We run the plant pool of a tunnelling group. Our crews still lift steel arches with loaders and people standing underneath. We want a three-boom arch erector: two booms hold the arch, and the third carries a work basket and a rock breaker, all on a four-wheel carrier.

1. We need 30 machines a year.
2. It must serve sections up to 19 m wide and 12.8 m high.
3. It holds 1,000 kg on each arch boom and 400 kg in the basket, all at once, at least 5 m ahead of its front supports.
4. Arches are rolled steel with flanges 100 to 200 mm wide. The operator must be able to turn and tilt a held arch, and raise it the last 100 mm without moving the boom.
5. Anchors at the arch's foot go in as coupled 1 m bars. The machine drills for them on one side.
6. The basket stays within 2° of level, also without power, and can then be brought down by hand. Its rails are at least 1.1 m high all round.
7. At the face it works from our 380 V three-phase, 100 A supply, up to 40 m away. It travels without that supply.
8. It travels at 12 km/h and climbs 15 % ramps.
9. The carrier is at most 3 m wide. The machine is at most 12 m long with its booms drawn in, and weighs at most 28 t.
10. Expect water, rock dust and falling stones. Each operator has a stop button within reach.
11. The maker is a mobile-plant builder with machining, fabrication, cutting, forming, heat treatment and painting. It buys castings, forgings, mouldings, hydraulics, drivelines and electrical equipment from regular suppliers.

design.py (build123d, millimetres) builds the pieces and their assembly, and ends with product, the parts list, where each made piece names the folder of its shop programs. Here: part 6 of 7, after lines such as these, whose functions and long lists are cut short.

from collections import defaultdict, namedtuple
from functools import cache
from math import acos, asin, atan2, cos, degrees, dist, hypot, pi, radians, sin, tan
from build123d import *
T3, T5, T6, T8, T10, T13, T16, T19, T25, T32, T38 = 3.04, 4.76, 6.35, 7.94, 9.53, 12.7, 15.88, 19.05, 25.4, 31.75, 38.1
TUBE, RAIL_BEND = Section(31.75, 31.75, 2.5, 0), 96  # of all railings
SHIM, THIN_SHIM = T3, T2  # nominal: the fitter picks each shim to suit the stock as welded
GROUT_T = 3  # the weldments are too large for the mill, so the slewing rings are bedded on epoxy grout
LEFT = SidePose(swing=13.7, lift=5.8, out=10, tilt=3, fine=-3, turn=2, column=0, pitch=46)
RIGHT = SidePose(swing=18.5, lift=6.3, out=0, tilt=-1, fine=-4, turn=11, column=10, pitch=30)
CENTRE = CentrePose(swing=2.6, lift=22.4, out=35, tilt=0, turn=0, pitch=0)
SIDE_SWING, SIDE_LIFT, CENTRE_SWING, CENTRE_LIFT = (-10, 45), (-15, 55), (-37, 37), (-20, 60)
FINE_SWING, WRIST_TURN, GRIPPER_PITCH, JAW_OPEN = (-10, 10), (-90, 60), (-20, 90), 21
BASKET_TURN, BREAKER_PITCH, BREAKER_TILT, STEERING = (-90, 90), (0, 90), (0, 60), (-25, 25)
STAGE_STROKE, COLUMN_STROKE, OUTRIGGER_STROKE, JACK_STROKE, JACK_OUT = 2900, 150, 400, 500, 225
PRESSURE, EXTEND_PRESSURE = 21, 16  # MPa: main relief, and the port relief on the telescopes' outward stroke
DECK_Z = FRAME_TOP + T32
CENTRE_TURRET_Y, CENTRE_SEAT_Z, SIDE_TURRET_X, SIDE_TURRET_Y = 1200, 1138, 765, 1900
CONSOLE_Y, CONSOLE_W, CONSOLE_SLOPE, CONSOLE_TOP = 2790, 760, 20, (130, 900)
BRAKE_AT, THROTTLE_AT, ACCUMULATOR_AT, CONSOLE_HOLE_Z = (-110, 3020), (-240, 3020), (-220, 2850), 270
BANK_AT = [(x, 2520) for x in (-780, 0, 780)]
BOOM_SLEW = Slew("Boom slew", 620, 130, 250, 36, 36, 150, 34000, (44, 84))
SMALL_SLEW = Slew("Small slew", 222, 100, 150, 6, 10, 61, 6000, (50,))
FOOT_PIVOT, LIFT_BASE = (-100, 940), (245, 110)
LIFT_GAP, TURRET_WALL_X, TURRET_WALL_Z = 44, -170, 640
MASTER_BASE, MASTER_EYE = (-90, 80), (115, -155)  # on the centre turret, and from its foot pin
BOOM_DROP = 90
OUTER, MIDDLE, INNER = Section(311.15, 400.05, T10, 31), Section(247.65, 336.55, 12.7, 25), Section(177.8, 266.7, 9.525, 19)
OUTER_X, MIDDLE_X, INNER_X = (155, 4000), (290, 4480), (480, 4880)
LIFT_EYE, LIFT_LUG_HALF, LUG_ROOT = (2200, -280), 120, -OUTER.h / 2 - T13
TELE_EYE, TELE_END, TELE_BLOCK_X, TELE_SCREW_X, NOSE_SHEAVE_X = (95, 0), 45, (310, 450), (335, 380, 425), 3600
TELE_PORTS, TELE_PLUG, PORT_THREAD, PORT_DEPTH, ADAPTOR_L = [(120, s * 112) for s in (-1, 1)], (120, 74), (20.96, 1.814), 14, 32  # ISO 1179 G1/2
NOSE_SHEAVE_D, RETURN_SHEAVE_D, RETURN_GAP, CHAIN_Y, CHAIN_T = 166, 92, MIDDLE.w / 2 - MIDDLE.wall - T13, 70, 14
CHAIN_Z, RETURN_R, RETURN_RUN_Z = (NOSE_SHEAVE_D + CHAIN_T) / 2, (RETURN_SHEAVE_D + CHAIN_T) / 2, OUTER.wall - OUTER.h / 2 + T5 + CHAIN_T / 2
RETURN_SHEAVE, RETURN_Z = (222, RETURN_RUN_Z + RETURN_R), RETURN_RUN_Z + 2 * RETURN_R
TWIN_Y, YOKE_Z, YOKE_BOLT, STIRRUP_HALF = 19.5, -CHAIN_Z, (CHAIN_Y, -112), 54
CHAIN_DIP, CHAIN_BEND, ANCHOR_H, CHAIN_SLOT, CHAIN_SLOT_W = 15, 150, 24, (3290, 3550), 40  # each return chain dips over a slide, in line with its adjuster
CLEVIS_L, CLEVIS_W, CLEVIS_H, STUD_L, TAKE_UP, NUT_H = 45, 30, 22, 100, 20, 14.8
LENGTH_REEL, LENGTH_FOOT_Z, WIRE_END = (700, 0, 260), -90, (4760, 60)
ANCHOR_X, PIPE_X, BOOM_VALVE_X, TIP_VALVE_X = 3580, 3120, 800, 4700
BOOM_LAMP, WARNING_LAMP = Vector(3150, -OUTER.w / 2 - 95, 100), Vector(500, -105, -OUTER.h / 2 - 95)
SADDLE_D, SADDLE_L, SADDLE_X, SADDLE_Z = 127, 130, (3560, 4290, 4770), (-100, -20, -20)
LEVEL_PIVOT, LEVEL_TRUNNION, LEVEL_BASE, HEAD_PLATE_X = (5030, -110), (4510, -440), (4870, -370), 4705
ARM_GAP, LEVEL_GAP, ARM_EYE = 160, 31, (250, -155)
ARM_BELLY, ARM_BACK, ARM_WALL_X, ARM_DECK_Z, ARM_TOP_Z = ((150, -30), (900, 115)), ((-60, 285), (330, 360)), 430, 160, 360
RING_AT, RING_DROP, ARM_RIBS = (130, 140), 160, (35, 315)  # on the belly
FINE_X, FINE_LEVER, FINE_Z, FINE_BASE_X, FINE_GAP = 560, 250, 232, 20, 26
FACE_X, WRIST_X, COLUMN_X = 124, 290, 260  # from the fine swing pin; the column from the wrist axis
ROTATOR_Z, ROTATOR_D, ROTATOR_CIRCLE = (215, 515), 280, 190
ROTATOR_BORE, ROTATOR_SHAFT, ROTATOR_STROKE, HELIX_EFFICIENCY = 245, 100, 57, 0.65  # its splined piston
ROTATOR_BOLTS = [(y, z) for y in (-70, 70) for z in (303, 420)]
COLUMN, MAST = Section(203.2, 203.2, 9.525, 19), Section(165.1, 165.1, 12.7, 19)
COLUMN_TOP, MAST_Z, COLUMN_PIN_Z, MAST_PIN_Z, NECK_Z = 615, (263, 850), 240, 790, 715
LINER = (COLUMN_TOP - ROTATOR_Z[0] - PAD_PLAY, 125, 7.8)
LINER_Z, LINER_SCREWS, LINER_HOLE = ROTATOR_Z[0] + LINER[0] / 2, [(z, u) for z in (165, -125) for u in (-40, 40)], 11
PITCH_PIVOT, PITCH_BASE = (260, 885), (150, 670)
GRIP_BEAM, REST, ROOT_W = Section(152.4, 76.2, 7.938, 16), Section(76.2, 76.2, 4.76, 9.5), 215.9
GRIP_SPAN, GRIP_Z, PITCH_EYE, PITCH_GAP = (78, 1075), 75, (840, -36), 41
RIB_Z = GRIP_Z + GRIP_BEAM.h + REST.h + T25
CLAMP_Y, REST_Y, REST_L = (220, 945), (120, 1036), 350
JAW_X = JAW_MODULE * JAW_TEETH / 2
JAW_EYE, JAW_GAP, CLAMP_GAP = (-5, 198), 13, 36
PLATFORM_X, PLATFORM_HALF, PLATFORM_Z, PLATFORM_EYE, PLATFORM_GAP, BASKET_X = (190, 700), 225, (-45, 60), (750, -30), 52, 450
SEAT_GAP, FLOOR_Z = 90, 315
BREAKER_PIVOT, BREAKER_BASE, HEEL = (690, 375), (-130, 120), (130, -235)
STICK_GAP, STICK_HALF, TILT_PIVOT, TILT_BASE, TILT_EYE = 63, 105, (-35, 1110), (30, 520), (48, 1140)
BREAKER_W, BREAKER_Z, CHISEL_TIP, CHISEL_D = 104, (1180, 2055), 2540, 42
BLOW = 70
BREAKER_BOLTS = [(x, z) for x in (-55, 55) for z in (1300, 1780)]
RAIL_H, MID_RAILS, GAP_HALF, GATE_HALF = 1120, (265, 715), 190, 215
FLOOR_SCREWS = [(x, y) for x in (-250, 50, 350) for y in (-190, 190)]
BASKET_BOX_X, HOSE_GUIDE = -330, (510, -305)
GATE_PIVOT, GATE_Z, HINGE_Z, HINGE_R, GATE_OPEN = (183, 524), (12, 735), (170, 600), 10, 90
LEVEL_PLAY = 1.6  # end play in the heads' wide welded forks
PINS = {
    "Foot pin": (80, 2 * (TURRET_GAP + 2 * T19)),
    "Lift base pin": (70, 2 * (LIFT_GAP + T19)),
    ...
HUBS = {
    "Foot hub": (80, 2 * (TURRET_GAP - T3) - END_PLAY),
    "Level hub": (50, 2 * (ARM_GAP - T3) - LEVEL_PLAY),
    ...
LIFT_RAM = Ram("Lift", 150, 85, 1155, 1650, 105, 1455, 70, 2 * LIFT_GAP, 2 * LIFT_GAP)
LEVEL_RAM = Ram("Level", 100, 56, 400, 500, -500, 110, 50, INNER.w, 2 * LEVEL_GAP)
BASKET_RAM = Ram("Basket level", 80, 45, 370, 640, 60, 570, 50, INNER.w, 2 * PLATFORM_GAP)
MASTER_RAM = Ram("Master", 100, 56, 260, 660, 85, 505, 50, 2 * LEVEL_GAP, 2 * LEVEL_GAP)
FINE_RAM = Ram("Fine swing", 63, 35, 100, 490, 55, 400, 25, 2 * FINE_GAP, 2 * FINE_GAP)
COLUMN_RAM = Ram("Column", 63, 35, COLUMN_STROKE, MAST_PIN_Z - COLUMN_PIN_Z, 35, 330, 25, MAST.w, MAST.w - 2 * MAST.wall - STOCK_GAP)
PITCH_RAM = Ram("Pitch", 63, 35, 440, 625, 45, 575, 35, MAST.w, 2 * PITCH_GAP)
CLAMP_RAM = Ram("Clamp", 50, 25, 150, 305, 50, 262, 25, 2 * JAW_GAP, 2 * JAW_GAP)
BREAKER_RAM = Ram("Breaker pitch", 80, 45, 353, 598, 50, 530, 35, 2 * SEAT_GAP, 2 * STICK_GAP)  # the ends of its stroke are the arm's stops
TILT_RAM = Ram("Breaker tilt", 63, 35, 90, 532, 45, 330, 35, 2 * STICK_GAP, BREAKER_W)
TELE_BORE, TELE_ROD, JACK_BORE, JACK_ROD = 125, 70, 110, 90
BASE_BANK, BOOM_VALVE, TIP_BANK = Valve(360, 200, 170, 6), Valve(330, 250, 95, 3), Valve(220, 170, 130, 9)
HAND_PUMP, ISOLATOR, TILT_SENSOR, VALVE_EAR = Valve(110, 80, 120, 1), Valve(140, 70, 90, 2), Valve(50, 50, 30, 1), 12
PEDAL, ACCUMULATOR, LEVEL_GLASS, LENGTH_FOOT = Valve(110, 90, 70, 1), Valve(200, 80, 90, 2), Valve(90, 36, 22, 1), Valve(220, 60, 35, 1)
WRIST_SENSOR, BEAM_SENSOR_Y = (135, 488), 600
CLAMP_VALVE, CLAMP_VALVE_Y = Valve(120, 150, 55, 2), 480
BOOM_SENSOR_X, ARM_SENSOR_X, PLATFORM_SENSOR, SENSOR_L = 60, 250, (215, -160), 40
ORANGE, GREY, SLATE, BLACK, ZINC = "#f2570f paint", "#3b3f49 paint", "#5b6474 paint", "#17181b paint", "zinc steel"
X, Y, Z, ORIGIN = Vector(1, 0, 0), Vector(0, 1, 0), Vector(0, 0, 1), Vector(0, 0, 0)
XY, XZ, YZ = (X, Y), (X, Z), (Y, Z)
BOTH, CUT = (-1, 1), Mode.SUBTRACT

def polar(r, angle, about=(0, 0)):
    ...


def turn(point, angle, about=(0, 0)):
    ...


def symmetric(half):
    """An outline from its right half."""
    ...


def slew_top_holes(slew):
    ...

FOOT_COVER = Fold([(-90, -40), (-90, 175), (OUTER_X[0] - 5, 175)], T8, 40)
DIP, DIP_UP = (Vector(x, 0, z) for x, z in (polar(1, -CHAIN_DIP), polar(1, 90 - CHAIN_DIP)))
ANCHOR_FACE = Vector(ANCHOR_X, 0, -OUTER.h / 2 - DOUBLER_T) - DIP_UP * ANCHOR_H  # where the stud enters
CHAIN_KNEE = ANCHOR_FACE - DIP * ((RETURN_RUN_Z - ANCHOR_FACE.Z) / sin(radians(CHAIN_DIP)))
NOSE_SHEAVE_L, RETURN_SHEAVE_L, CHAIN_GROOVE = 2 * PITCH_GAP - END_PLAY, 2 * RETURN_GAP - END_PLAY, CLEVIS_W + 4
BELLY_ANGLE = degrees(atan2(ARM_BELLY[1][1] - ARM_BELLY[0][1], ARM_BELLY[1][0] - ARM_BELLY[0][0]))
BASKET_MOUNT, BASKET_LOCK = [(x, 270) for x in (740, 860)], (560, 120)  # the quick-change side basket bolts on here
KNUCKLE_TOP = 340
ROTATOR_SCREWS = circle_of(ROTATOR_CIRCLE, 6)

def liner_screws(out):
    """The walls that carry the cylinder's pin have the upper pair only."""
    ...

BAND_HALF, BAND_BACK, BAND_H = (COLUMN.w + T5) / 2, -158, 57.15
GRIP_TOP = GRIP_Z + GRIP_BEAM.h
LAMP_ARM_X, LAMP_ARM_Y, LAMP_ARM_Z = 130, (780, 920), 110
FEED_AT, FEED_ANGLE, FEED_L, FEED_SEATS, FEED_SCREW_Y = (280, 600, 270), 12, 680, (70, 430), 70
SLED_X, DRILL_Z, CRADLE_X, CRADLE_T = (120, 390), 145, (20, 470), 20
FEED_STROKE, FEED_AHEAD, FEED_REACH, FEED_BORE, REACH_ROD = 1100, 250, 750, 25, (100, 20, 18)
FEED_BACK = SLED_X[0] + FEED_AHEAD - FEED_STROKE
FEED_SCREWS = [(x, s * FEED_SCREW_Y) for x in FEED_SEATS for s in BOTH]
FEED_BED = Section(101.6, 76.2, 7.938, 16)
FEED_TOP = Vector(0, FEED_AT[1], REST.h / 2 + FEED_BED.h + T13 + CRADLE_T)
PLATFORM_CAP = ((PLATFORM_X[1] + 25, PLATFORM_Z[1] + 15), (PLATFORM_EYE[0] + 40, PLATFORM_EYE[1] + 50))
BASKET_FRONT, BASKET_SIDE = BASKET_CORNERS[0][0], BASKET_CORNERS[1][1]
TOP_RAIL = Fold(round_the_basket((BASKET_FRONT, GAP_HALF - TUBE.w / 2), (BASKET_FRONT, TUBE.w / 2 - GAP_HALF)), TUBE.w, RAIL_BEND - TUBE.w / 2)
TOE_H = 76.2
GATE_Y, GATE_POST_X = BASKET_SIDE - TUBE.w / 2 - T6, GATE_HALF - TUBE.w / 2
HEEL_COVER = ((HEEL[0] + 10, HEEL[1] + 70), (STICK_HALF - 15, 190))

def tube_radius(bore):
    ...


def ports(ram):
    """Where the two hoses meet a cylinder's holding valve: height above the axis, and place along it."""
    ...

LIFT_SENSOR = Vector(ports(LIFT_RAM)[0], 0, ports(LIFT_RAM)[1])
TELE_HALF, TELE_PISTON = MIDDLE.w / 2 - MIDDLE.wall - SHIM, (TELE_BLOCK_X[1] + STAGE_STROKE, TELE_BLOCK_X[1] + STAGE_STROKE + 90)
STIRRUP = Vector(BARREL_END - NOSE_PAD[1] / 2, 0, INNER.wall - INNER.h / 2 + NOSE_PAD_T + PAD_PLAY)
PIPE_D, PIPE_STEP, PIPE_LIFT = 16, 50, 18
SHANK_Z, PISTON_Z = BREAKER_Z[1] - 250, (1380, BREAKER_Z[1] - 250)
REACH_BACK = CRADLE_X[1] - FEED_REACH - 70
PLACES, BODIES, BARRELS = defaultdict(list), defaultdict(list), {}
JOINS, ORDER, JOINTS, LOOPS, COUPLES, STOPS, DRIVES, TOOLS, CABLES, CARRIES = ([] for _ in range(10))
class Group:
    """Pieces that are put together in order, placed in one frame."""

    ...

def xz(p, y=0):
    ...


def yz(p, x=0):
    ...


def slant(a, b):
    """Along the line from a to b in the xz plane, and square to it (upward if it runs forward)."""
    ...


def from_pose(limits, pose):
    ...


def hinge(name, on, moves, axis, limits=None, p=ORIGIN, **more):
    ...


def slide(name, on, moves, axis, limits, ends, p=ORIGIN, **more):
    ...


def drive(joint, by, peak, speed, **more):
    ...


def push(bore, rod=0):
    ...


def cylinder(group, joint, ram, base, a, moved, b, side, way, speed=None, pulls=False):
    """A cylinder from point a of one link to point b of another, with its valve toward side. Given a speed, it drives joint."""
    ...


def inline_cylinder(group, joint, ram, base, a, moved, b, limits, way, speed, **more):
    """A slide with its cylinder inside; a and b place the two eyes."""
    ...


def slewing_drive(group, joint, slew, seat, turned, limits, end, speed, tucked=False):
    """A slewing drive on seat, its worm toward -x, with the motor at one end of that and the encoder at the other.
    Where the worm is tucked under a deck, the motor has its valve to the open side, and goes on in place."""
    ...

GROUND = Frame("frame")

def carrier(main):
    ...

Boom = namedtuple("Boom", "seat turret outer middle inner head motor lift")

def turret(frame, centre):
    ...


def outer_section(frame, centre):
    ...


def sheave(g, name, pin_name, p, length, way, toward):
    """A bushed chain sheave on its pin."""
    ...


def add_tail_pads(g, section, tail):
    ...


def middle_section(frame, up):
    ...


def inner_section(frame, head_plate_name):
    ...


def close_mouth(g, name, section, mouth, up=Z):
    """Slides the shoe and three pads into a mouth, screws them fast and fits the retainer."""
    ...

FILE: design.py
def boom(main, name, seat, pose, swing, lift, motor_end):
    """Slewing drive, turret, three sections and the lift cylinder."""
    centre = name == "centre"
    main.on(seat).lay("Seat grout", Z * (GROUT_T / 2), XY, Z)
    seat = seat.at(Z * GROUT_T)
    base = seat.at(Z * BOOM_SLEW.height, Z, pose.swing, f"{name} turret")
    top = base.at(Z * (GROUT_T + T32))
    outer = top.at(xz(FOOT_PIVOT), Y, -pose.lift, f"{name} boom").at(Z * BOOM_DROP)
    middle = outer.at(X * pose.out, body=f"{name} middle")
    inner = middle.at(X * pose.out, body=f"{name} inner")
    head = inner.at(xz(LEVEL_PIVOT), Y, pose.lift - pose.tilt, f"{name} head")
    motor = slewing_drive(main, f"{name} swing", BOOM_SLEW, seat, base, from_pose(swing, pose.swing), motor_end, 3, centre)
    main.on(base).lay("Ring grout", Z * (GROUT_T / 2), XY, X, 900)
    main.take(turret(top, centre), Z)
    main.on(top).screws("Bolt M16x60", slew_top_holes(BOOM_SLEW), Z)
    hinge(f"{name} lift", top, outer, -Y, from_pose(lift, pose.lift), -Z * BOOM_DROP)

    ram = Group(f"{name} telescope cylinder", middle)
    parts = ram.unit([("Telescope barrel", middle.axis(ORIGIN, Z, X)), ("Telescope rod", outer.axis(ORIGIN, Z, X), outer.body)], Z)
    stroke = from_pose((0, STAGE_STROKE), pose.out)
    slide(f"{name} telescope", outer, middle, X, stroke, parts, X * OUTER_X[1])
    slide(f"{name} second stage", middle, inner, X, stroke, None, X * MIDDLE_X[1])
    drive(f"{name} telescope", parts[::-1], min(push(TELE_BORE) * EXTEND_PRESSURE / PRESSURE, push(TELE_BORE, TELE_ROD)), 100)
    sheave(ram, "Nose sheave", "Fork pin", (NOSE_SHEAVE_X, 0), NOSE_SHEAVE_L, X, -X)
    ram.stand("Nose pad", STIRRUP, -Z, Y, travel=40)
    up = Z if centre else -Z
    nest = middle_section(middle, up)
    nest.take(inner_section(inner, "Basket head plate" if centre else "Head plate"), X, 4400)
    close_mouth(nest, "Middle", MIDDLE, MIDDLE_X[1], up)
    nest.take(ram, -X, 3800)
    for s in BOTH:
        nest.lay("Block shim", Y * s * (TELE_HALF + SHIM / 2), XZ, [-X * 165, Z * 95, -X * 300])
        nest.screws("Bolt M20x50", [(x, s * MIDDLE.w / 2, 0) for x in TELE_SCREW_X], Y * s)
    yoke = Group(f"{name} chain yoke", inner.at(X * (INNER_X[0] - T25)))
    yoke.lay("Chain yoke", -X * (T32 / 2), YZ, -X)
    for s in BOTH:
        yoke.stand("Chain clevis", (0, s * TWIN_Y, YOKE_Z), X, Y, travel=40)
    nest.take(yoke, [-X * 290, -Z * 300])
    nest.on(yoke.frame).screws("Bolt M16x60", [yz(p, -T32) for p in symmetric([YOKE_BOLT])], -X, 300)
    sheave(nest, "Return sheave", "Return pin", RETURN_SHEAVE, RETURN_SHEAVE_L, -X, Z)
    add_tail_pads(nest, MIDDLE, MIDDLE_X[0])
    COUPLES.append({"follows": f"{name} second stage", "drive": f"{name} telescope", "ratio": 1, "cable": True})
    g = outer_section(outer, centre)
    g.take(nest, X, 4400)
    close_mouth(g, "Outer", OUTER, OUTER_X[1])
    g.pin("Telescope pin", xz(TELE_EYE), Y, xz(polar(1, 100)))
    g.screws("Port adaptor", [(*p, -TELE_END) for p in TELE_PORTS], -Z, 300)
    g.on(inner).mount("Tip valve bank", TIP_BANK, (TIP_VALVE_X, 0, INNER.h / 2), Z, X)

    tube = cylinder(main.on(top), f"{name} lift", LIFT_RAM, top, xz(LIFT_BASE), outer, xz(LIFT_EYE), Z, X, 3)
    main.on(top).pin("Lift base pin", xz(LIFT_BASE), Y, xz(polar(1, 110)))
    main.on(tube).stand("Pressure sensor", LIFT_SENSOR, X, Y, travel=60)
    if centre:  # the master cylinder feeds the basket's levelling cylinder, so the basket stays level without the controller
        lever = xz(MASTER_EYE) - Z * BOOM_DROP
        cylinder(main.on(top), "master", MASTER_RAM, top, xz(MASTER_BASE), outer, lever, -X, Z)
        main.on(top).pin("Level eye pin", xz(MASTER_BASE), -Y, -Z, X * 120, Z * 1100)
    main.on(outer).take(g, (X + Z).normalized())
    main.on(top).washers("Foot hub", xz(FOOT_PIVOT), Y, Z)
    main.on(top).pin("Foot pin", xz(FOOT_PIVOT), Y, -Z)
    main.on(outer).pin("Lift eye pin", xz(LIFT_EYE), -Y, xz(polar(1, 20)))
    if centre:
        main.on(outer).pin("Level eye pin", lever, -Y, xz(MASTER_EYE).normalized())
    hinge(f"{name} level", inner, head, -Y, from_pose([-a for a in lift[::-1]], pose.tilt - pose.lift))
    return Boom(seat, top, outer, middle, inner, head, motor, tube)


def hang_head(main, name, b, head, ram, lug, flag_angle):
    main.on(b.head).take(head, X)
    main.on(b.head).washers("Level hub", ORIGIN, Y, -Z, LEVEL_PLAY)
    main.on(b.head).pin("Level pin", ORIGIN, -Y, Z)
    tip, toward = main.on(b.inner), xz(polar(1, 45))
    tube = cylinder(tip, f"{name} level", ram, b.inner, xz(LEVEL_TRUNNION if ram.tail < 0 else LEVEL_BASE), b.head, xz(lug), -Z, -Z, 4)
    if ram.tail < 0:
        for s in BOTH:
            tip.pin("Trunnion pin", xz(LEVEL_TRUNNION, s * (INNER.w / 2 + 2 * T19 - PINS["Trunnion pin"][1] / 2)), Y * s, toward)
    else:
        tip.pin("Level base pin", xz(LEVEL_BASE), Y, toward)
    main.on(b.head).pin("Level eye pin" if ram.tail < 0 else "Platform pin", xz(lug), -Y, xz(polar(1, flag_angle)))
    return tube


ARM_SENSOR = xz(turn((ARM_SENSOR_X, T8), X.get_angle(slant(*ARM_BACK)[0]), ARM_BACK[0]))
RING = xz(turn((RING_AT[0], -T10 - RING_DROP), BELLY_ANGLE, ARM_BELLY[0]), RING_AT[1])

# The left gripper and the drill share their room, so the controller interlocks them by the sensors of the head's axes and by the
# drill's home switches. The gripper is free while the wrist is at most 2 degrees out with the fine swing 3 in, falling to 15 in with
# the fine swing 10 out. It turns further out only with the drill home, the column up and the beam level, and neither comes down
# again there. The drill leaves home only with the gripper turned in and hung down.
# On the right head the same sensors keep the gripper off the side basket's mount: it hangs lower than 78 degrees only while the
# wrist is at most 10 degrees out.
GRIPPER_OVER = {"left column": COLUMN_STROKE - LEFT.column, "left pitch": -LEFT.pitch}
GRIPPER_ASIDE = {"left wrist": WRIST_TURN[0] - LEFT.turn, "left pitch": GRIPPER_PITCH[1] - LEFT.pitch}


def levelling_arm(frame, feed):
    g = Group(frame.body, frame)
    along, up = slant(*ARM_BELLY)
    belly = g.lay("Arm belly", xz(ARM_BELLY[0]) - up * (T10 / 2), (along, Y), Z)
    sides = [g.lay("Arm side", Y * s * (ARM_GAP + T19 / 2), XZ, Z, weld=[belly]) for s in BOTH]
    for place in ARM_RIBS:
        g.lay("Arm rib", xz(ARM_BELLY[0]) + along * place, (Y, up), up, weld=[belly, *sides])
    wall = g.lay("Arm wall", X * (ARM_WALL_X - T10 / 2), YZ, Z, weld=sides)
    g.lay("Arm deck", Z * (ARM_DECK_Z + T19 / 2), XY, X, weld=[*sides, wall])
    g.lay("Arm top", Z * (ARM_TOP_Z + T19 / 2), XY, Z, weld=[*sides, wall])
    along, up = slant(*ARM_BACK)
    g.lay("Arm back", xz(ARM_BACK[0]) + up * (T8 / 2), (along, Y), up, weld=sides)
    for s in BOTH:
        g.lay("Arm lug", Y * s * (LEVEL_GAP + T19 / 2), XZ, -Z, weld=[belly])
        g.lay("Cylinder lug", (FINE_BASE_X, -FINE_LEVER, FINE_Z + s * (FINE_GAP + T16 / 2)), (-Y, X), -Y, weld=sides[:1])
    g.mount("Tilt sensor", TILT_SENSOR, ARM_SENSOR, up, Y)
    along, up = slant(*ARM_BELLY)
    g.stand("Hose ring", RING + up * RING_DROP, -up, (along + Y).normalized())
    g.screws("Bolt M20x50", [xz(BASKET_LOCK, -ARM_GAP - T19)], -Y)
    if feed:
        g.lay("Lamp arm", X * LAMP_ARM_X, YZ, Y, weld=sides[1:])
        rail = g.on(frame.at((FEED_AT[0], 0, FEED_AT[2]), Y, -FEED_ANGLE))
        arm = rail.stand("Feed arm", ORIGIN, Y, X, weld=sides[1:])
        bed = rail.stand("Feed bed", (0, FEED_AT[1], (REST.h + FEED_BED.h) / 2), X, Y * frame.hand, Z, weld=[arm])
        for x in FEED_SEATS:
            rail.lay("Feed seat", FEED_TOP + (x, 0, -CRADLE_T - T13 / 2), XY, Z, weld=[bed])
        beam, sled, steel = (rail.frame.at(FEED_TOP, body=body) for body in ("feed rail", "anchor drill", "drill steel"))
        place = beam.axis(ORIGIN, Z, X)
        parts = rail.unit([("Feed cradle", place), ("Feed rail", place, beam.body), ("Anchor drill", place, sled.body), ("Drill steel", steel.axis(Z * DRILL_Z, X), steel.body)], Z)
        slide("drill reach", frame, beam, X, (0, FEED_REACH), parts[:2], X * (sum(CRADLE_X) / 2), after=GRIPPER_ASIDE)
        slide("drill feed", beam, sled, X, (FEED_AHEAD - FEED_STROKE, FEED_AHEAD), parts[1:3], Vector(sum(SLED_X) / 2, 0, 95), after=GRIPPER_ASIDE)
        hinge("drill turn", sled, steel, X, p=Vector(SLED_X[1] - 40, 0, DRILL_Z))
        drive("drill reach", parts[:2], push(FEED_BORE), 100)
        drive("drill feed", parts[1:3], push(FEED_BORE), 50)
        drive("drill turn", parts[2:], 100, 1800, brake=False)
        rail.screws("Bolt M12x35", [FEED_TOP + (x, y, -CRADLE_T - T13) for x, y in FEED_SCREWS], -Z, 40)
        for y in LAMP_ARM_Y:
            g.lamp((LAMP_ARM_X + T13 / 2, y, LAMP_ARM_Z), X, Y)
    return g


def knuckle(frame):
    g = Group(frame.body, frame)
    face = g.lay("Knuckle face", X * (FACE_X + T25 / 2), YZ, X)
    plates = [g.lay("Knuckle lever", Z * (FINE_Z + s * (FINE_GAP + T16 / 2)), XY, -X, weld=[face]) for s in BOTH]
    web = g.lay("Knuckle web", -Y * 110, XZ, Z, weld=[face, plates[1]])
    plates.append(g.lay("Knuckle plate", Z * KNUCKLE_TOP, XY, Z, weld=[face, web]))
    g.hub("Knuckle hub", Z * (ARM_DECK_Z + T19 + ARM_TOP_Z) / 2, Z, Y, plates)
    return g


def clamp(g, name, y):
    """Two geared jaws between a pair of cheeks, drawn shut by one cylinder."""
    front, rear = (g.frame.at(Y * y, Z, angle).at(X * JAW_X, body=f"{name} {which} jaw") for which, angle in (("front", 0), ("rear", 180)))
    inward, length = Y if y < sum(CLAMP_Y) / 2 else -Y, HUBS["Jaw hub"][1]

    def fit_jaw(piece_name, frame, way):
        pair = Group(frame.body, frame)
        holder = pair.stand("Jaw hub", -Y * (length / 2), Y, X)
        plates = [pair.lay(piece_name, Y * s * (JAW_GAP + T19 / 2), XZ, Y * s, 100, weld=[holder]) for s in BOTH]
        pair.line_hub(holder, "Jaw hub", ORIGIN, Y, X)
        g.on(frame).take(pair, X, 400)
        g.on(frame.at(body=g.frame.body)).pin("Jaw pin", ORIGIN, way, Z)
        return plates

    hinge(name, g.frame, front, Y, (0, JAW_OPEN))
    hinge(rear.body, g.frame, rear, Y)
    driver = fit_jaw("Front jaw", front, inward)
    tube = cylinder(g, name, CLAMP_RAM, rear, xz(JAW_EYE), front, xz(JAW_EYE), Z, -X, 5, pulls=True)
    follower = fit_jaw("Rear jaw", rear, -inward)
    COUPLES.append({"follows": rear.body, "drive": name, "ratio": 1, "between": [follower[0], driver[1]]})
    for frame, way in ((front, inward), (rear, -inward)):
        g.on(frame).pin("Clamp pin", xz(JAW_EYE), way, -Z)
    return tube


def gripper(name, frame):
    g = Group(frame.body, frame)
    middle = GRIP_Z + GRIP_BEAM.h / 2
    beam, brackets = g.stand("Gripper beam", Z * middle, Y, -X * frame.hand), []
    for s, y in zip(BOTH, GRIP_SPAN):
        g.lay("Beam cap", (0, y + s * T6 / 2, middle), XZ, Y * s, weld=[beam])
        spacer = g.lay("Beam spacer", X * s * (ROOT_W - T32) / 2, YZ, X * s, weld=[beam])
        brackets.append(g.lay("Beam bracket", X * s * (ROOT_W + T16) / 2, YZ, X * s, weld=[spacer]))
        g.lay("Beam lug", X * s * (PITCH_GAP + T13 / 2), YZ, -Z, weld=[beam])
    g.lay("Root cover", Z * (GRIP_TOP - T10 + T8 / 2), XY, Z, weld=brackets)
    for y in CLAMP_Y:
        for s in BOTH:
            g.lay("Clamp cheek", Y * (y + s * (CLAMP_GAP + T13 / 2)), XZ, -Z, weld=[beam])
    rests = [g.stand("Rib rest", (0, y, GRIP_TOP + REST.h / 2), X, Y, Z, weld=[beam]) for y in REST_Y]
    strips = [g.lay("Rest strip", (0, y, RIB_Z - T25 / 2), XY, Z, weld=[rest]) for rest, y in zip(rests, REST_Y)]
    for rest, y in zip(rests, REST_Y):
        for s in BOTH:
            g.lay("Rest cap", (s * (REST_L + T6) / 2, y, GRIP_TOP + REST.h / 2), YZ, X * s, weld=[rest])
    for s in BOTH:
        g.screws("Rest plug", [(s * (REST_L / 2 + T6), y, GRIP_TOP + REST.h / 2) for y in REST_Y], X * s, 30)
    g.mount("Tilt sensor", TILT_SENSOR, (0, BEAM_SENSOR_Y, GRIP_TOP), Z, Y)
    g.mount("Clamp valve", CLAMP_VALVE, (0, CLAMP_VALVE_Y, GRIP_Z), -Z, Y)
    tubes = [clamp(g, f"{name} {which} clamp", y) for which, y in zip(("upper", "lower"), CLAMP_Y)]
    TOOLS.append({"on": beam, "at": frame.point((0, sum(CLAMP_Y) / 2, RIB_Z)), "payload_kg": 1000})  # the four hooks close over the rib's flange
    CARRIES.append({"on": strips, "newtons": 9810})
    return g, tubes


def side_head(main, name, b, pose):
    fine = b.head.at(X * FINE_X, Z, pose.fine, f"{name} knuckle")
    wrist = fine.at(X * WRIST_X, Z, pose.turn, f"{name} column")
    column = wrist.at(X * COLUMN_X)
    mast = column.at(Z * pose.column, body=f"{name} mast")
    beam = mast.at(yz(PITCH_PIVOT), X, -pose.pitch, f"{name} gripper")
    level = hang_head(main, name, b, levelling_arm(b.head, name == "left"), LEVEL_RAM, ARM_EYE, 90)
    interlock = {"after": GRIPPER_OVER} if name == "left" else {}
    hinge(f"{name} fine swing", b.head, fine, Z, from_pose(FINE_SWING, pose.fine), Z * FINE_Z, **interlock)
    hinge(f"{name} wrist", fine, wrist, Z, from_pose(WRIST_TURN, pose.turn), Z * sum(ROTATOR_Z) / 2, **interlock)

    inner = Group(mast.body, mast)
    tube = inner.stand("Mast tube", ORIGIN, Z, X)
    inner.lay("Mast flange", Z * (NECK_Z - T10 / 2), XY, Z, weld=[tube])
    necks = [inner.lay("Gooseneck", X * s * (MAST.w + T19) / 2, YZ, X * s, weld=[tube]) for s in BOTH]
    inner.lay("Mast cap", Z * (MAST_Z[1] + T10 / 2), XY, Z, weld=necks)
    inner.hub("Pitch hub", yz(PITCH_PIVOT), X, -Z, necks)

    g = Group(wrist.body, column)
    foot = g.lay("Column foot", (-COLUMN_X, 0, ROTATOR_Z[0] - T19 / 2), XY, Z)
    tube = g.stand("Column tube", ORIGIN, Z, X, weld=[foot])
    g.stand("Column band", Z * (ROTATOR_Z[0] + BAND_H / 2), Z, X, X, weld=[foot, tube])
    g.lay("Column yoke", (-COLUMN_X, 0, ROTATOR_Z[1] + SHIM + T19 / 2), XY, Z, weld=[tube])
    g.lay("Column collar", Z * (COLUMN_TOP + T10 / 2), XY, Z, weld=[tube])
    for out in (X, Y, -X, -Y):
        wall = out * (COLUMN.w / 2 - COLUMN.wall) + Z * LINER_Z
        for part, depth in (("Liner shim", THIN_SHIM / 2), ("Column liner", THIN_SHIM + LINER[2] / 2)):
            g.lay(part, wall - out * depth, (Z, Z.cross(out)), [-out * 30, Z * 500])
        g.screws("Bolt M10x16", liner_screws(out), out, 25)
    base, end = column.axis(Z * COLUMN_PIN_Z, Z, X), mast.axis(Z * MAST_PIN_Z, Z, Y)
    inline_cylinder(g, f"{name} column", COLUMN_RAM, column, base, mast, end, from_pose((0, COLUMN_STROKE), pose.column), Z, 50)
    g.pin("Column pin", Z * COLUMN_PIN_Z, -Y, X)
    g.take(inner, Z, 700)
    g.on(mast).pin("Mast pin", Z * MAST_PIN_Z, X, -Y)

    post, g = g, knuckle(fine)
    rotator = g.unit([("Rotator housing", fine.axis(X * WRIST_X, Z, X)), ("Rotator shaft", wrist.axis(ORIGIN, Z, X), wrist.body)], X)
    g.tight_screws("Bolt M20x50", [yz(p, FACE_X) for p in ROTATOR_BOLTS], -X, 52, lambda p: [Y * 300])
    drive(f"{name} wrist", rotator, HELIX_EFFICIENCY * push(ROTATOR_BORE, ROTATOR_SHAFT) * ROTATOR_STROKE / radians(WRIST_TURN[1] - WRIST_TURN[0]) / 1000, 8)
    g.on(wrist).take(post, X, 600)
    g.on(wrist).lay("Rotator shim", Z * (ROTATOR_Z[1] + SHIM / 2), XY, Y, 300)
    for s, z in zip(BOTH, (ROTATOR_Z[0], ROTATOR_Z[1] + SHIM)):
        g.on(wrist).screws("Bolt M16x40", [(x, y, z + s * T19) for x, y in ROTATOR_SCREWS], Z * s)
    arm = main.on(b.head)
    arm.take(g, X, 700)
    arm.washers("Knuckle hub", (FINE_X, 0, (ARM_DECK_Z + T19 + ARM_TOP_Z) / 2), Z, -Y)
    arm.pin("Knuckle pin", (FINE_X, 0, (ARM_DECK_Z + ARM_TOP_Z + T19) / 2), Z, -X)
    swing = cylinder(arm, f"{name} fine swing", FINE_RAM, b.head, (FINE_BASE_X, -FINE_LEVER, FINE_Z), fine, (0, -FINE_LEVER, FINE_Z), -Y, -Y, 5, pulls=True)
    arm.pin("Lug pin", (FINE_BASE_X, -FINE_LEVER, FINE_Z), Z, Y)
    main.on(fine).pin("Lug pin", (0, -FINE_LEVER, FINE_Z), Z, Y)

    hinge(f"{name} pitch", mast, beam, -X, from_pose(GRIPPER_PITCH, pose.pitch))
    pitch = cylinder(main.on(mast), f"{name} pitch", PITCH_RAM, mast, yz(PITCH_BASE), beam, yz(PITCH_EYE), -Z * mast.hand, Y, 8)
    main.on(mast).pin("Neck pin", yz(PITCH_BASE), X, Z)
    g, clamps = gripper(name, beam)
    main.on(beam).take(g, Z, 600)
    main.on(beam).washers("Pitch hub", ORIGIN, X, -Y)
    main.on(beam).pin("Pitch pin", ORIGIN, X, Z)
    main.on(beam).pin("Fork pin", yz(PITCH_EYE), X, Z)
    return fine, column, beam, level, swing, pitch, clamps


def basket_posts():
    """A post under each corner of the top rail, and beside the gap in front and the way in."""
    line = [Vector(p) for p in TOP_RAIL.line]
    posts = [(Vector(BASKET_FRONT, s * GAP_HALF), X) for s in BOTH] + [(Vector(s * GATE_HALF, BASKET_SIDE), Y) for s in BOTH]
    for a, b, c in zip(line, line[1:], line[2:]):
        before, after = (b - a).normalized(), (c - b).normalized()
        out = (before - after).normalized()
        posts.append((b - out * RAIL_BEND * (2 / (before + after).length - 1), out))
    return posts


def gate(g, post, rail):
    swung = g.frame.at(body="gate")
    door = Group(swung.body, swung)
    leaf = door.lay("Gate", Y * (GATE_Y - T8 / 2), XZ, Y)
    for z in HINGE_Z:
        place = swung.axis((*GATE_PIVOT, z), Z, X)
        halves = door.unit([("Hinge wing", place), ("Hinge plate", place, g.frame.body)], Y, 100)
        JOINS.extend([half, other, "weld"] for half, other in zip(halves, (leaf, post)))
    g.take(door, [-Y * 150, Z * 1200])
    hinge("gate", g.frame, swung, Z, (0, GATE_OPEN), Vector(*GATE_PIVOT, HINGE_Z[0]), holds_by=halves)
    STOPS.extend({"joint": "gate", "at": at, "between": pair} for at, pair in ((0, [leaf, rail]), (GATE_OPEN, halves)))


def basket(frame):
    g = Group("basket", frame.at(Z * (FLOOR_Z + T6)))
    floor = g.lay("Basket floor", -Z * (T6 / 2), XY, Z)
    posts = [g.stand("Basket post", p, Z, out, travel=1200, weld=[floor]) for p, out in basket_posts()]
    g.lay("Toe board", Z * (TOE_H / 2), XY, Z, 1200, weld=[floor])
    rails = [g.lay("Mid rail", Z * z, XY, Z, 1200, weld=posts) for z in MID_RAILS]
    top = g.lay("Top rail", Z * (RAIL_H - TUBE.h / 2), XY, Z, weld=posts)
    g.stand("Basket bar", (BASKET_FRONT, TUBE.w / 2 - GAP_HALF, RAIL_H - TUBE.h / 2), Y, X, X, weld=[top])  # it joins the top rail's ends
    g.lay("Hose guide", (*HOSE_GUIDE, -T6 / 2), XY, X, weld=[floor])
    for s in BOTH:
        g.lay("Harness eye", (-180, s * 140, 0), XZ, Z, 1200, weld=[floor])
    gate(g, posts[3], rails[1])
    TOOLS.append({"on": floor, "at": g.frame.point(ORIGIN), "payload_kg": 400})
    CARRIES.append({"on": [floor], "newtons": 3920})
    return g


def centre_head(main, b, pose):
    g = Group(b.head.body, b.head)
    top = g.lay("Platform top", Z * (PLATFORM_Z[1] + T25 / 2), XY, Z)
    sides = [g.lay("Platform side", Y * s * (ARM_GAP + T19 / 2), XZ, -Z, weld=[top]) for s in BOTH]
    pan = g.lay("Platform pan", X * sum(PLATFORM_X) / 2, YZ, -Z, weld=[top])
    lugs = [g.lay("Platform lug", Y * s * (PLATFORM_GAP + T19 / 2), XZ, X, weld=[top, pan]) for s in BOTH]
    for s, lug in zip(BOTH, lugs):
        g.lay("Platform front", X * (PLATFORM_X[1] + T10 / 2), (Y * s, Z), X, weld=[top, pan, lug])
    g.lay("Platform cap", xz(PLATFORM_CAP[0]), (slant(*PLATFORM_CAP)[0], Y), X, weld=lugs)
    g.mount("Tilt sensor", TILT_SENSOR, (*PLATFORM_SENSOR, PLATFORM_Z[1] + T25), Z, Y)
    level = hang_head(main, "centre", b, g, BASKET_RAM, PLATFORM_EYE, 80)

    seat = b.head.at((BASKET_X, 0, PLATFORM_Z[1] + T25))
    turned = seat.at(Z * SMALL_SLEW.height, Z, pose.turn, "basket")
    stick = turned.at(xz(BREAKER_PIVOT), Y, pose.pitch, "breaker stick")
    cradle = stick.at(body="breaker")
    motor = slewing_drive(main, "basket turn", SMALL_SLEW, seat.at(about=Z, angle=180), turned, from_pose(BASKET_TURN, pose.turn), -1, 6)
    hinge("breaker pitch", turned, stick, Y, from_pose(BREAKER_PITCH, pose.pitch))
    hinge("breaker tilt", stick, cradle, Y, BREAKER_TILT, xz(TILT_PIVOT))

    g = Group("breaker seat", turned)
    base = g.lay("Seat base", Z * (T19 / 2), XY, Z)
    cheeks = [g.lay("Seat cheek", Y * s * (SEAT_GAP + T19 / 2), XZ, Z, weld=[base]) for s in BOTH]
    for s, cheek in zip(BOTH, cheeks):
        g.lay("Seat flange", Y * s * (SEAT_GAP + 30), XZ, Y * s, weld=[cheek])
    g.lay("Seat top", Z * (FLOOR_Z - T13 / 2), XY, Z, weld=cheeks)
    deck = main.on(turned)
    deck.take(g, Z)
    deck.tight_screws("Bolt M16x40", [(x, y, T19) for x, y in slew_top_holes(SMALL_SLEW)], Z, 70, lambda p: [-X * 600])

    hammer = Group("breaker", cradle)
    length = HUBS["Cradle hub"][1]
    holder = hammer.stand("Cradle hub", xz(TILT_PIVOT, -length / 2), Y, -X)
    for s in BOTH:
        hammer.lay("Cradle plate", Y * s * (BREAKER_W + T10) / 2, XZ, Y * s, weld=[holder])
    hammer.line_hub(holder, "Cradle hub", xz(TILT_PIVOT), Y, -X)
    tool = cradle.at(body="chisel")
    parts = hammer.unit([(part, cradle.axis(ORIGIN, Z, X), frame.body) for part, frame in (("Breaker body", cradle), ("Breaker piston", tool), ("Chisel", tool))], X)
    slide("breaker blow", cradle, tool, Z, (0, BLOW), parts[:2], Z * SHANK_Z, holds_by="load")
    hammer.screws("Bolt M16x140", [xz(p, BREAKER_W / 2 + T10) for p in BREAKER_BOLTS], Y, 160)
    hammer.screws("Nut M16", [xz(p, -BREAKER_W / 2 - T10) for p in BREAKER_BOLTS], -Y)
    tilt = cylinder(hammer, "breaker tilt", TILT_RAM, stick, xz(TILT_BASE), cradle, xz(TILT_EYE), -X, -Z, 8, pulls=True)
    hammer.stand("Tilt eye pin", xz(TILT_EYE), Y, travel=150)

    g = Group(stick.body, stick)
    front = g.lay("Stick front", X * (STICK_HALF - 10), YZ, X)
    sides = [g.lay("Stick side", Y * s * (STICK_GAP + T13 / 2), XZ, Y * s, weld=[front]) for s in BOTH]
    g.lay("Stick back", X * (10 - STICK_HALF), YZ, -X, weld=sides)
    g.lay("Heel cover", xz(HEEL_COVER[0]), (slant(*HEEL_COVER)[0], Y), X, weld=sides)
    g.lay("Stick rib", ORIGIN, XZ, X, weld=[front])
    g.hub("Stick hub", ORIGIN, Y, -X, sides)
    g.take(hammer, Z, 900)
    for p in (TILT_PIVOT, TILT_BASE):
        g.pin("Stick pin", xz(p), -Y, -Z)
    pitch = cylinder(g, "breaker pitch", BREAKER_RAM, turned, xz(BREAKER_BASE), stick, xz(HEEL), Z, -Z, 8)
    g.pin("Stick pin", xz(HEEL), -Y, xz(polar(1, 130)))
    deck.take(g, X)
    deck.washers("Stick hub", xz(BREAKER_PIVOT), Y, X)
    deck.pin("Breaker pin", xz(BREAKER_PIVOT), -Y, xz(polar(1, 200)))
    deck.pin("Seat pin", xz(BREAKER_BASE), -Y, Z)

    deck.take(basket(turned), Z, 3000)
    deck.screws("Bolt M12x25", [(x, y, FLOOR_Z + T6) for x, y in FLOOR_SCREWS], Z)
    deck.unit([(part, turned.axis((BASKET_BOX_X, 0, FLOOR_Z + T6), Z, X)) for part in ("Basket station", "Basket panel")], Z, 1300)
    deck.screws("Bolt M10x20", [(BASKET_BOX_X, s * 130, FLOOR_Z) for s in BOTH], -Z, 30)
    return turned, stick, cradle, level, motor, pitch, tilt


def machine():
    main = Group("machine", GROUND)
    reel = carrier(main)
    centre = boom(main, "centre", GROUND.at((0, CENTRE_TURRET_Y, CENTRE_SEAT_Z), Z, -90), CENTRE, CENTRE_SWING, CENTRE_LIFT, 1)
    heads = {"centre": centre_head(main, centre, CENTRE)}
    booms = {"centre": centre}
    for name, hand, pose in (("left", -1, LEFT), ("right", 1, RIGHT)):
        booms[name] = boom(main, name, GROUND.at((hand * SIDE_TURRET_X, SIDE_TURRET_Y, DECK_Z), Z, -90, hand=hand), pose, SIDE_SWING, SIDE_LIFT, -1)
        heads[name] = side_head(main, name, booms[name], pose)
    ORDER.extend(main.steps)
    return reel, booms, heads



HOSE, LEAD, CHAIN = "black rubber", "#2a2b2e plastic", "blackened steel"
STRAND, BANK_TOP = 20, DECK_Z + BASE_BANK.h
# Each of a boom's two loops: how far it hangs down, forward and inward; how far it bellies out, and at what angle to the boom;
# how far its two halves hang apart. Each is longer than the span of its saddles at full stroke.
SAG = {
    "left": [(1190, -320, 10, 340, 25), (1200, -260, 0, 330, 23)],
    "right": [(1080, 420, -40, 390, 30), (1180, 150, 110, 360, 22)],
    "centre": [(1290, -100, 70, 280, 5, 55), (1290, -100, 135, 260, 3, 60)],
}
Station = namedtuple("Station", "body at way")


def via(frame, *points):
    """Stations of a line on one link; a point may be followed by the line's direction there."""
    return [Station(frame.body, frame.point(p[:3]), frame.way(p[3]) if len(p) > 3 else None) for p in map(tuple, points)]


def aimed(stations):
    legs = [(b.at - a.at) / (b.at - a.at).length ** 2 for a, b in zip(stations, stations[1:])]
    return [s if s.way is not None else s._replace(way=(before + after).normalized()) for s, before, after in zip(stations, legs[:1] + legs, legs + legs[-1:])]


def line(d, stations, finish=HOSE):
    CABLES.append({"d": d, "finish": finish, "through": [list(s) for s in aimed(stations)]})


def abreast(stations, across, offset):
    """The stations of a line that runs beside the given one."""
    stations = aimed(stations)
    sides = [(across - stations[0].way * across.dot(stations[0].way)).normalized() * offset]
    for a, b in zip(stations, stations[1:]):
        sides.append(sides[-1] - (a.way + b.way) * (sides[-1].dot(b.way) / (1 + a.way.dot(b.way))))
    return [s._replace(at=s.at + side) for s, side in zip(stations, sides)]


def twin(d, stations, across):
    """The two hoses of one drive, side by side."""
    for k in BOTH:
        line(d, abreast(stations, across, k * (d + 1) / 2))


def laid(frame, r, *corners):
    """Stations of a line that is clipped straight from corner to corner, with bends of radius r."""
    corners = [Vector(p) for p in corners]
    ways = [(b - a).normalized() for a, b in zip(corners, corners[1:])]
    points = [(*corners[0], ways[0])]
    for p, before, after in zip(corners[1:], ways, ways[1:]):
        leg = r * tan(radians(before.get_angle(after)) / 2)
        points += [(*(p - before * leg), before), (*(p + after * leg), after)]
    return via(frame, *points, (*corners[-1], ways[-1]))


def port(tube, ram, end=0):
    """The last station of a hose on a cylinder's holding valve: on its top, or on its back (-1) or front (1) end."""
    top, middle = ports(ram)
    return via(tube, (top - 10, 0, middle + end * ram.bore / 2, -Z * end) if end else (top, 0, middle, -X))


def motor_port(motor):
    return via(motor, (58, 0, 145, -Z))


def leaf_chains(b):  # two LH1066 draw the inner section out, and either holds it alone; two more draw it back
    r, (x, z), back, adjuster = CHAIN_Z, RETURN_SHEAVE, RETURN_R, NUT_H + TAKE_UP + CLEVIS_L
    for s in BOTH:
        y = s * TWIN_Y
        round_nose = via(b.middle, *[(*xz(polar(r, a, (NOSE_SHEAVE_X, 0)), y), xz(polar(1, a - 90))) for a in range(90, -91, -45)])
        line(CHAIN_T, via(b.outer, (FOOT_COVER.line[0][0] + T8 / 2 + T32 + adjuster, y, r, X)) + round_nose + via(b.inner, (INNER_X[0] - T25 + CLEVIS_L, y, YOKE_Z, -X)), CHAIN)
        y = s * CHAIN_Y
        round_tail = via(b.middle, *[(*xz(polar(back, a, (x, z)), y), xz(polar(1, a + 90))) for a in range(90, 271, 45)])
        slot = laid(b.outer.at(Y * y), CHAIN_BEND + T5 + CHAIN_T / 2, CHAIN_KNEE - X * 100, CHAIN_KNEE, ANCHOR_FACE - DIP * adjuster)
        line(CHAIN_T, via(b.inner, (INNER_X[0] - T25 - CLEVIS_L, y, RETURN_Z, -X)) + round_tail + slot, CHAIN)


def hanging(b, stage, fan, u, v, drop, forward, inward, belly, twist, apart=0):
    """One line of the loop between two saddles: fan is its place on them, u and v its place in the bundle."""
    frames, widths = (b.outer, b.middle, b.inner), (OUTER.w, MIDDLE.w, INNER.w + 2 * T19)
    a, c = (frames[k].point((SADDLE_X[k], -(widths[k] + SADDLE_L) / 2, SADDLE_Z[k])) for k in (stage, stage + 1))
    u += apart * (u > 0)
    ahead, across, r = b.turret.way(X), b.turret.way(-Y), (SADDLE_D + STRAND) / 2 + 3
    half, sag = (c - a).dot(ahead) / 2 - r, ahead * forward + across * inward - Z * drop
    low, down, fan, u = (a + c) / 2 + sag + across * u, sag.normalized(), across * fan, across * u
    along, neck = (ahead - down * ahead.dot(down)).normalized(), down * 200 - Z * 100
    wide, deep = along * (half - v) + b.turret.way(polar(1, -twist)) * belly, down * (half + 0.8 * belly)
    falling = [(a + fan + Z * r, ahead), (a + fan + ahead * r, -Z), (a + ahead * (r + STRAND + v) + u + neck, down), (low - wide - deep, down), (low - down * v, wide.normalized())]
    rising = [(low + wide - deep, -down), (c - ahead * (r + STRAND + v) + u + neck, -down), (c + fan - ahead * r, Z)]
    return [Station(frame.body, *station) for frame, stations in zip(frames[stage:], (falling, rising)) for station in stations]


def festoon(b, bank, loops, master):
    """Five oil lines cross under the boom in pipes, beside the loom; all six fan out over each saddle and hang between them as one bundle.
    On the centre boom two of them come from the master cylinder, and pass through the tip bank to the levelling cylinder."""
    side, under = OUTER.w / 2 + 20, -OUTER.h / 2 - PIPE_LIFT

    def feed(k, u, v):
        if master and k > 3:
            top, middle = ports(MASTER_RAM)
            over = via(master, (top, 0, middle + u * 1.5, X)) + via(b.turret, (TURRET_WALL_X - 30, 0, 340 + u * 1.5, -X), (-400, 130 + v, 350 + u * 1.5))
        else:
            over = via(GROUND, (bank[0] + (k - 2.5) * 30, bank[1] - 60, BANK_TOP, Z), *[(150 + u, 2200, BANK_TOP + 130 + v, -Y)] * (bank[0] == 0))
        return over + via(b.turret, (-430, 330 + u, 480 + v, Z), (-260, 300 + u, 1040 + v)) + via(b.outer, (330, 225, 22 * k, X))

    for k, place in enumerate((180, 120, 240, 60, 300, 0)):
        (u, v), x, row = polar(STRAND, place), PIPE_X + (k - 2.5) * PIPE_STEP, 22 * k
        along = feed(k, u, v) + laid(b.outer, 65, (700, side, row), (x, side, row), (x, side, -110))
        crossing = laid(b.outer, 50, (x, side, -110), (x, side, under), (x, -side, under), (x, -side, -110))
        hung = via(b.outer, (x, -side, -110, Z), (x + 90, -side - 10 * k, -15 - 4 * k, X))
        for stage, loop in enumerate(loops):
            hung += hanging(b, stage, (k - 2.45) * STRAND, u, v, *loop)
        hung += via(b.inner, (TIP_VALVE_X - 90 + 22 * k, -TIP_BANK.w / 2, INNER.h / 2 + 60, (Y + Z).normalized()))
        if k == 0:
            line(PIPE_D, along + crossing[1:-1] + hung, LEAD)
        else:
            line(STRAND, along)
            line(PIPE_D, crossing, ZINC)
            line(STRAND, hung)
    line(10, feed(-1, 0, 0) + via(b.outer, (500, 200, -150), (BOOM_VALVE_X - 90, BOOM_VALVE.w / 2, -OUTER.h / 2 - 40, -Y)), LEAD)


def boom_lines(name, b, level, ram):
    leaf_chains(b)
    y, valve_z = b.outer.way(Y), -OUTER.h / 2 - 40
    x, bank_y = min(BANK_AT, key=lambda p: abs(p[0] - b.seat.point(ORIGIN).X))
    festoon(b, (x, bank_y), SAG[name], BARRELS["master"] if name == "centre" else None)
    face, low, encoder = bank_y - BASE_BANK.w / 2, DECK_Z + 80, b.motor.point(-Z * (2 * BOOM_SLEW.half + 45))
    if name == "centre":
        twin(16, from_bank(120, 2290, (120, 2290, 1165), (350, 2230, 1165), (350, 1850, 1165), (350, 1720, 1122), (350, 1560, 1122), r=60) + via(GROUND, (352, 1490, 1112, -Y), (356, 1439, 1162, Z)) + via(b.motor, (72, -19, 110, -X)), X)
        line(8, from_bank(-120, 2290, (-120, 2290, 1165), (-370, 2230, 1165), (-370, 1760, 1165), (-370, encoder.Y, encoder.Z), encoder), LEAD)
        over = via(GROUND, (-60, face, low, -Y), (0, 1900, low + 120))
    else:
        motor = b.motor.point((58, 0, 260))
        twin(16, via(GROUND, (x + (170 if motor.X > x else -170), bank_y + 40, BANK_TOP, Z), (motor.X, bank_y - 40, BANK_TOP + 60)) + motor_port(b.motor), Y)
        out = X * (1 if x > 0 else -1)
        end = Vector(x, bank_y, encoder.Z) + out * (BASE_BANK.l / 2)
        line(8, laid(GROUND, 30, end, (encoder.X + 40 * out.X, bank_y, encoder.Z), encoder + out * 40, encoder), LEAD)
        over = via(GROUND, (x, bank_y + 40, BANK_TOP, Z), (x, bank_y - 130, BANK_TOP + 260, -Y))
    through = via(b.turret, (TURRET_WALL_X, 45, 400, X), (-90, 115, 480), (60, 130, 640), (160, 130, 720, X), (300, 130, 560), (390, 100, 470))
    twin(16, over + through + port(b.lift, LIFT_RAM, -1), y)
    line(6, abreast(over + through, y, -22) + via(b.lift, LIFT_SENSOR + (70, 0, -90), (*(LIFT_SENSOR + X * SENSOR_L), -X)), LEAD)
    edge = BOOM_VALVE.w / 2
    twin(STRAND, via(b.outer, (1250, 181, -20, -Z), (1150, 210, -520), (950, 220, -480), (BOOM_VALVE_X + 90, edge, valve_z, -Y)), b.outer.way(X))
    back = BOOM_VALVE_X - BOOM_VALVE.l / 2
    for (along, across), inlet in zip(TELE_PORTS, (-30, 112)):  # DN16: 6 m/s at the telescope's 74 L/min
        under = laid(b.outer, 80, (along, across, -TELE_END - ADAPTOR_L), (along, across, valve_z - 3), (along + 100, across, valve_z - 3))
        line(24, under + via(b.outer, (450, inlet, valve_z, X), (back, inlet, valve_z, X)))
    line(6, laid(b.outer, 40, (*TELE_PLUG, -TELE_END), (*TELE_PLUG, valve_z + 20), (back, TELE_PLUG[1], valve_z + 20)), LEAD)  # stroke sensor
    sensor = via(b.outer, (BOOM_SENSOR_X, 0, FOOT_COVER.line[1][1] + T8 / 2 + TILT_SENSOR.h, Z), (80, 100, 250, Y), (130, 190, 225), (230, 200, 120))
    line(6, sensor + via(b.outer, (520, 195, -170), (BOOM_VALVE_X - 130, edge, valve_z, -Y)), LEAD)
    seat = Vector(*PLATFORM_SENSOR, PLATFORM_Z[1] + T25) if name == "centre" else ARM_SENSOR
    slack = [(-80, -120, 520), (150, -170, 260)] if name == "centre" else [(-150, 100, 400), (-110, 200, 270), (-20, 225, 270), (80, 140, 430)]
    line(6, via(b.inner, (TIP_VALVE_X + 95, 0, INNER.h / 2 + TIP_BANK.h, Z)) + via(b.head, *slack, (*(seat + Z * TILT_SENSOR.h), -Z)), LEAD)
    if name == "centre":
        line(8, via(b.outer, (BOOM_VALVE_X - BOOM_VALVE.l / 2, -60, valve_z, -X), (*(WARNING_LAMP + (20, 0, 32)), -Z)), LEAD)
        (x, z, d), out = LENGTH_REEL, INNER.w / 2 + T19 + 95
        line(3, via(b.outer, (x + d / 2, out + 5, z)) + via(b.inner, xz(WIRE_END, out + 5)), "steel")
        line(6, via(b.outer, (x, 180, LENGTH_FOOT_Z - LENGTH_FOOT.w / 2, -Z), (BOOM_VALVE_X - 50, edge, valve_z, -Y)), LEAD)
    else:
        line(8, via(b.outer, (BOOM_VALVE_X + 90, -edge, valve_z, -Y), (1100, -165, -170, X), (2900, -165, -170, X), (3050, -250, -150), (*(BOOM_LAMP + (40, 0, -45)), Z)), LEAD)
    tip = via(b.inner, (TIP_VALVE_X - 60, TIP_BANK.w / 2, INNER.h / 2 + 50, Y), (4640, 145, 110, -Z), (4620, 145, -330, -Z))
    if ram.tail < 0:
        twin(12, tip + via(level, (125, 115 * level.way(Y).dot(y), -10)) + port(level, ram, 1), b.outer.way(X))
    else:
        twin(12, tip + via(b.inner, (4760, 100, -500)) + port(level, ram, -1), b.outer.way(X))

# How the hoses hang under each side head: under the level pivot, to the clamps, to the pitch cylinder, to the column.
DRAPE = {
    "left": ([(-130, -290, -100), (20, -110, -300), (160, 50, -270)], [(470, 400, -260), (930, 390, -310), (1220, 440, -140), (1020, 640, 200)], [(430, 350, -300), (650, 470, -470), (850, 610, -350), (1000, 620, -110)], [(420, 250, -350), (600, 220, -460), (850, 170, -380), (1060, 80, -120)]),
    "right": ([(-130, -280, -230), (20, -40, -540), (140, 150, -420)], [(450, 440, -250), (620, 580, -310), (780, 740, -190), (860, 800, 60)], [(480, 430, -120), (750, 570, -70), (880, 630, 160)], [(480, 360, -130), (750, 310, -110), (1000, 120, -60)]),
}


def side_lines(name, b, fine, column, beam, level, swing, pitch, clamps):
    boom_lines(name, b, level, LEVEL_RAM)
    under, to_clamps, to_pitch, to_column = DRAPE[name]
    top, ring_way = INNER.h / 2 + 50, (slant(*ARM_BELLY)[0] + Y).normalized()
    valve_top, valve_at = ports(PITCH_RAM)

    def through_ring(k, r=19):
        u, v = polar(r, 60 * k)
        shift = Z * v + (X - Y).normalized() * u
        start = via(b.inner, (TIP_VALVE_X + 75 + u, -TIP_BANK.w / 2, top + v, -Y), (4860 + u, -215, 90 + v))
        return start + via(b.head, *[Vector(p) + shift for p in under], (*(RING + shift), ring_way))

    for k, s in enumerate(BOTH):
        line(16, through_ring(k) + via(b.head, *[(x, y, z + 9 * s) for x, y, z in to_column]) + via(column, (55, s * 55, 130, Z), (55, s * 55, 230, Z)) + port(column.at(Z * COLUMN_PIN_Z + Y * 10 * s), COLUMN_RAM, -1))
        line(16, through_ring(2 + k) + via(b.head, *[(x, y + 10 * s, z) for x, y, z in to_pitch]) + via(pitch, (0, valve_top, valve_at + 12 * s, -Y)))
        tee = (-CLAMP_VALVE.w / 2, CLAMP_VALVE_Y + 12 * s, GRIP_Z - 18)
        line(22, through_ring(4 + k) + via(b.head, *[(x, y + 11 * s, z) for x, y, z in to_clamps]) + via(beam, (tee[0] + 12, tee[1] + 30, GRIP_Z - 0.65 * CLAMP_VALVE.h, Z)))
        valves = [via(tube, (ports(CLAMP_RAM)[0] - 10, -0.4 * CLAMP_RAM.bore * toward * tube.way(Y).dot(beam.way(Y)), ports(CLAMP_RAM)[1] + 8 * s))[0] for tube, toward in zip(clamps, BOTH)]
        for valve, toward in zip(valves, BOTH if s < 0 else BOTH[:1]):
            line(10, via(beam, (tee[0], tee[1] + toward * 25, tee[2], -X), (-115 + 6 * s, tee[1] + toward * 50, GRIP_Z + 35), (-60 + 8 * s, tee[1] + toward * 130, GRIP_TOP + 30)) + [valve._replace(way=beam.way(Y * toward))])
    upper, lower = (valve._replace(way=beam.way(Y)) for valve in valves)
    line(14, [upper, *via(beam, (90, 330, 175), (100, 580, 85, Y), (90, 840, 175)), lower])
    stroke = via(column, (55, 42, 130, Z), (55, 42, 230, Z), (*polar(tube_radius(COLUMN_RAM.bore), 50), COLUMN_PIN_Z + 60))
    line(6, through_ring(0, 4) + via(b.head, *[(x, y + 12, z) for x, y, z in to_column]) + stroke, LEAD)
    tilt = via(beam, (-90, BEAM_SENSOR_Y - 50, GRIP_Z, Z), (-85, BEAM_SENSOR_Y - 20, GRIP_TOP), (-TILT_SENSOR.w / 2, BEAM_SENSOR_Y, GRIP_TOP + 12, X))
    line(6, through_ring(3, 4) + via(b.head, *[(x, y, z + 12) for x, y, z in to_clamps]) + tilt, LEAD)
    over = via(b.inner, (TIP_VALVE_X + 75, 20, INNER.h / 2 + TIP_BANK.h, Z)) + via(b.head, (-160, 108, 406), (-115, 208, 264), (-15, 233, 266), (110, 190, 400), (330, 100, 410))
    side = fine.hand  # both heads have the same rotator, so its sensor is outboard on one and inboard on the other
    sensor = polar(ROTATOR_D / 2 + SENSOR_L, side * WRIST_SENSOR[0], (WRIST_X, 0))
    line(6, over + via(fine, *[(-130, 0, 530)] * (side < 0), (40, side * 170, 500), (*sensor, WRIST_SENSOR[1] + 4, (X - Y * side).normalized())), LEAD)
    start = via(b.inner, (TIP_VALVE_X + TIP_BANK.l / 2, -50, top, X))
    to_swing = start + via(b.head, (-130, -220, 220), (-110, -300, 20), (-20, -330, 60), (20, -320, 200))
    twin(12, to_swing + port(swing, FINE_RAM, -1), Z)
    line(6, abreast(to_swing, Z, 16) + via(swing, (tube_radius(FINE_RAM.bore), 0, FINE_RAM.tail + 15, -X)), LEAD)
    start = via(b.inner, (TIP_VALVE_X + TIP_BANK.l / 2, 40, top, X))
    twin(12, start + via(b.head, (20, 20, 220), (150, -60, 150), (260, -90, 60), (340, -30, 170), (ARM_WALL_X - 20, 20, 250, X)) + via(fine, (-70, 130, 300), (150, 215, 360, X), (*polar(ROTATOR_D / 2, 105, (WRIST_X, 0)), 365, -Y)), Z)
    if name == "left":
        cradle = b.head.at((FEED_AT[0], 0, FEED_AT[2]), Y, -FEED_ANGLE).at(FEED_TOP)
        start = via(b.inner, (TIP_VALVE_X + 30, TIP_BANK.w / 2, top, Y), (4720, 200, 60, -Z), (4710, 170, -330))
        bundle = start + via(b.head, (-200, 110, -610), (-50, 100, -770), (100, 170, -620), (130, 260, -280), (20, 380, 60))
        rail, sled, (y, z, _) = cradle.at(body="feed rail"), cradle.at(body="anchor drill"), REACH_ROD
        for s in BOTH:  # the bight under the boom's tip pays out the rail's and the drill's travel
            line(14, abreast(bundle, Z, 11 * s) + via(rail, (-520, -190, 55 + 10 * s), (FEED_BACK - 35, -55, 55 + 10 * s, Y)))
            line(14, abreast(bundle, b.inner.way(X), 11 * s) + via(rail, (-330, 12 * s - 170, 60), (-290, 12 * s - 80, 250)) + via(sled, (-110, 12 * s, 320), (SLED_X[0] + 20, 12 * s, DRILL_Z, X)))
            line(10, abreast(bundle, Z + b.inner.way(X), 20 * s) + via(cradle, (REACH_BACK + 40 + 12 * s, -y, z - FEED_BORE / 2 - 5, Z)))
        line(6, abreast(bundle, Z - b.inner.way(X), 18) + via(cradle, (-150, -110, -40), (CRADLE_X[0], -70, -CRADLE_T / 2, X)), LEAD)  # home switches
        for y in LAMP_ARM_Y:
            start = via(b.inner, (TIP_VALVE_X + 90, TIP_BANK.w / 2, top, Y))
            line(8, start + via(b.head, (-90, 240, 100), (20, 330, 20), (LAMP_ARM_X, 420, 75), (LAMP_ARM_X + 40, y - 70, 20, Y), (LAMP_ARM_X + 40, y, LAMP_ARM_Z - 45, Z)), LEAD)


def centre_lines(b, turned, stick, cradle, level, motor, pitch, tilt):
    boom_lines("centre", b, level, BASKET_RAM)
    top = INNER.h / 2 + 50
    start = via(b.inner, (TIP_VALVE_X + TIP_BANK.l / 2, -60, top, X), (4900, -215, 60))
    twin(16, start + via(b.head, (-110, -200, -300), (20, 0, -490), (250, 175, -390), (450, 255, -215), (640, 272, -30)) + via(motor, (56, 30, 122, -Y)), Z)
    encoder = motor.point(-Z * (2 * SMALL_SLEW.half + 45))
    slack = via(b.inner, (TIP_VALVE_X + 95, -15, INNER.h / 2 + TIP_BANK.h, Z)) + via(b.head, (-80, -135, 520), (130, -200, 260), (300, -240, 135, X), (570, -245, 135, X))
    line(6, slack + [Station(b.head.body, encoder, b.head.way(Y))], LEAD)  # the basket turn's encoder
    ends = [
        via(turned, (480, -300, 840), (560, -210, 1210)) + via(cradle, (-30, -180, 1330), (40, -130, 1590), (130, -60, 1600), (185, -10, 1490), (125, 0, 1410, -X)),
        via(turned, (480, -300, 800)) + via(stick, (-200, -130, 600), (-115, 0, 680, X)) + port(tilt, TILT_RAM),
    ]
    for k in range(6):
        u, v = polar(20, 60 * k)
        start = via(b.inner, (TIP_VALVE_X + 60 + u, -TIP_BANK.w / 2, top + v, -Y)) + via(b.head, (-40 + u, -290 + v, 130))
        climb = start + via(turned, (30, -330 + u, -170 + v), (150, -390 + u, 70 + v))
        if k < 4:
            side = turned.way(Y) * (10 if k % 2 else -10)
            line(18, climb + [s._replace(at=s.at + side) for s in via(turned, (400, -345, 170), (HOSE_GUIDE[0] + 20 * (k // 2) - 10, HOSE_GUIDE[1], FLOOR_Z, Z)) + ends[k // 2]])
        else:
            line(14, climb + via(turned, (190, -250, 190 + u)) + via(pitch, (ports(BREAKER_RAM)[0] - 12, -32 * pitch.way(Y).dot(turned.way(Y)), ports(BREAKER_RAM)[1] + u)))
    toward = pitch.way(Y).dot(turned.way(Y))
    to_pitch = via(turned, (230, -250, 150)) + via(pitch, (0, -tube_radius(BREAKER_RAM.bore) * toward, 330, Y * toward))
    to_tilt = via(turned, (400, -345, 190), (*HOSE_GUIDE, FLOOR_Z, Z), (500, -300, 800)) + via(stick, (-190, -130, 570), (-115, 0, 600, X)) + via(tilt, (tube_radius(TILT_RAM.bore), 0, 80, -X))
    for u, end in ((-4, to_pitch), (4, to_tilt)):  # the stroke sensors' leads climb inside the bundle
        start = via(b.inner, (TIP_VALVE_X + 60 + u, -TIP_BANK.w / 2, top, -Y)) + via(b.head, (-40 + u, -290, 130))
        line(6, start + via(turned, (30, -330 + u, -170), (150, -390 + u, 70)) + end, LEAD)
    start = via(b.inner, (TIP_VALVE_X + TIP_BANK.l / 2, 40, top, X))
    line(12, start + via(b.head, (20, 60, 300), (120, 100, 130), (215, 90, 230)) + via(turned, (-260, 60, 220), (-420, 40, 230), (-485, 30, 360, Z), (BASKET_BOX_X - 35, 0, FLOOR_Z + 160, X)), LEAD)


def from_bank(x, y, *corners, r=45):
    """From the top of the middle base bank, down through the deck."""
    high = BANK_TOP + 2 * r
    return laid(GROUND, r, (x, BANK_AT[1][1] + 20, BANK_TOP), (x, BANK_AT[1][1] + 20, high), (x, y, high), *corners)


def from_console(start, x, z, *corners):
    """From a unit under the desk, out through the console's front."""
    return laid(GROUND, 36, *start, (x, CONSOLE_Y + 60, DECK_Z + CONSOLE_HOLE_Z + z), (x, corners[0][1], DECK_Z + CONSOLE_HOLE_Z + z), *corners)
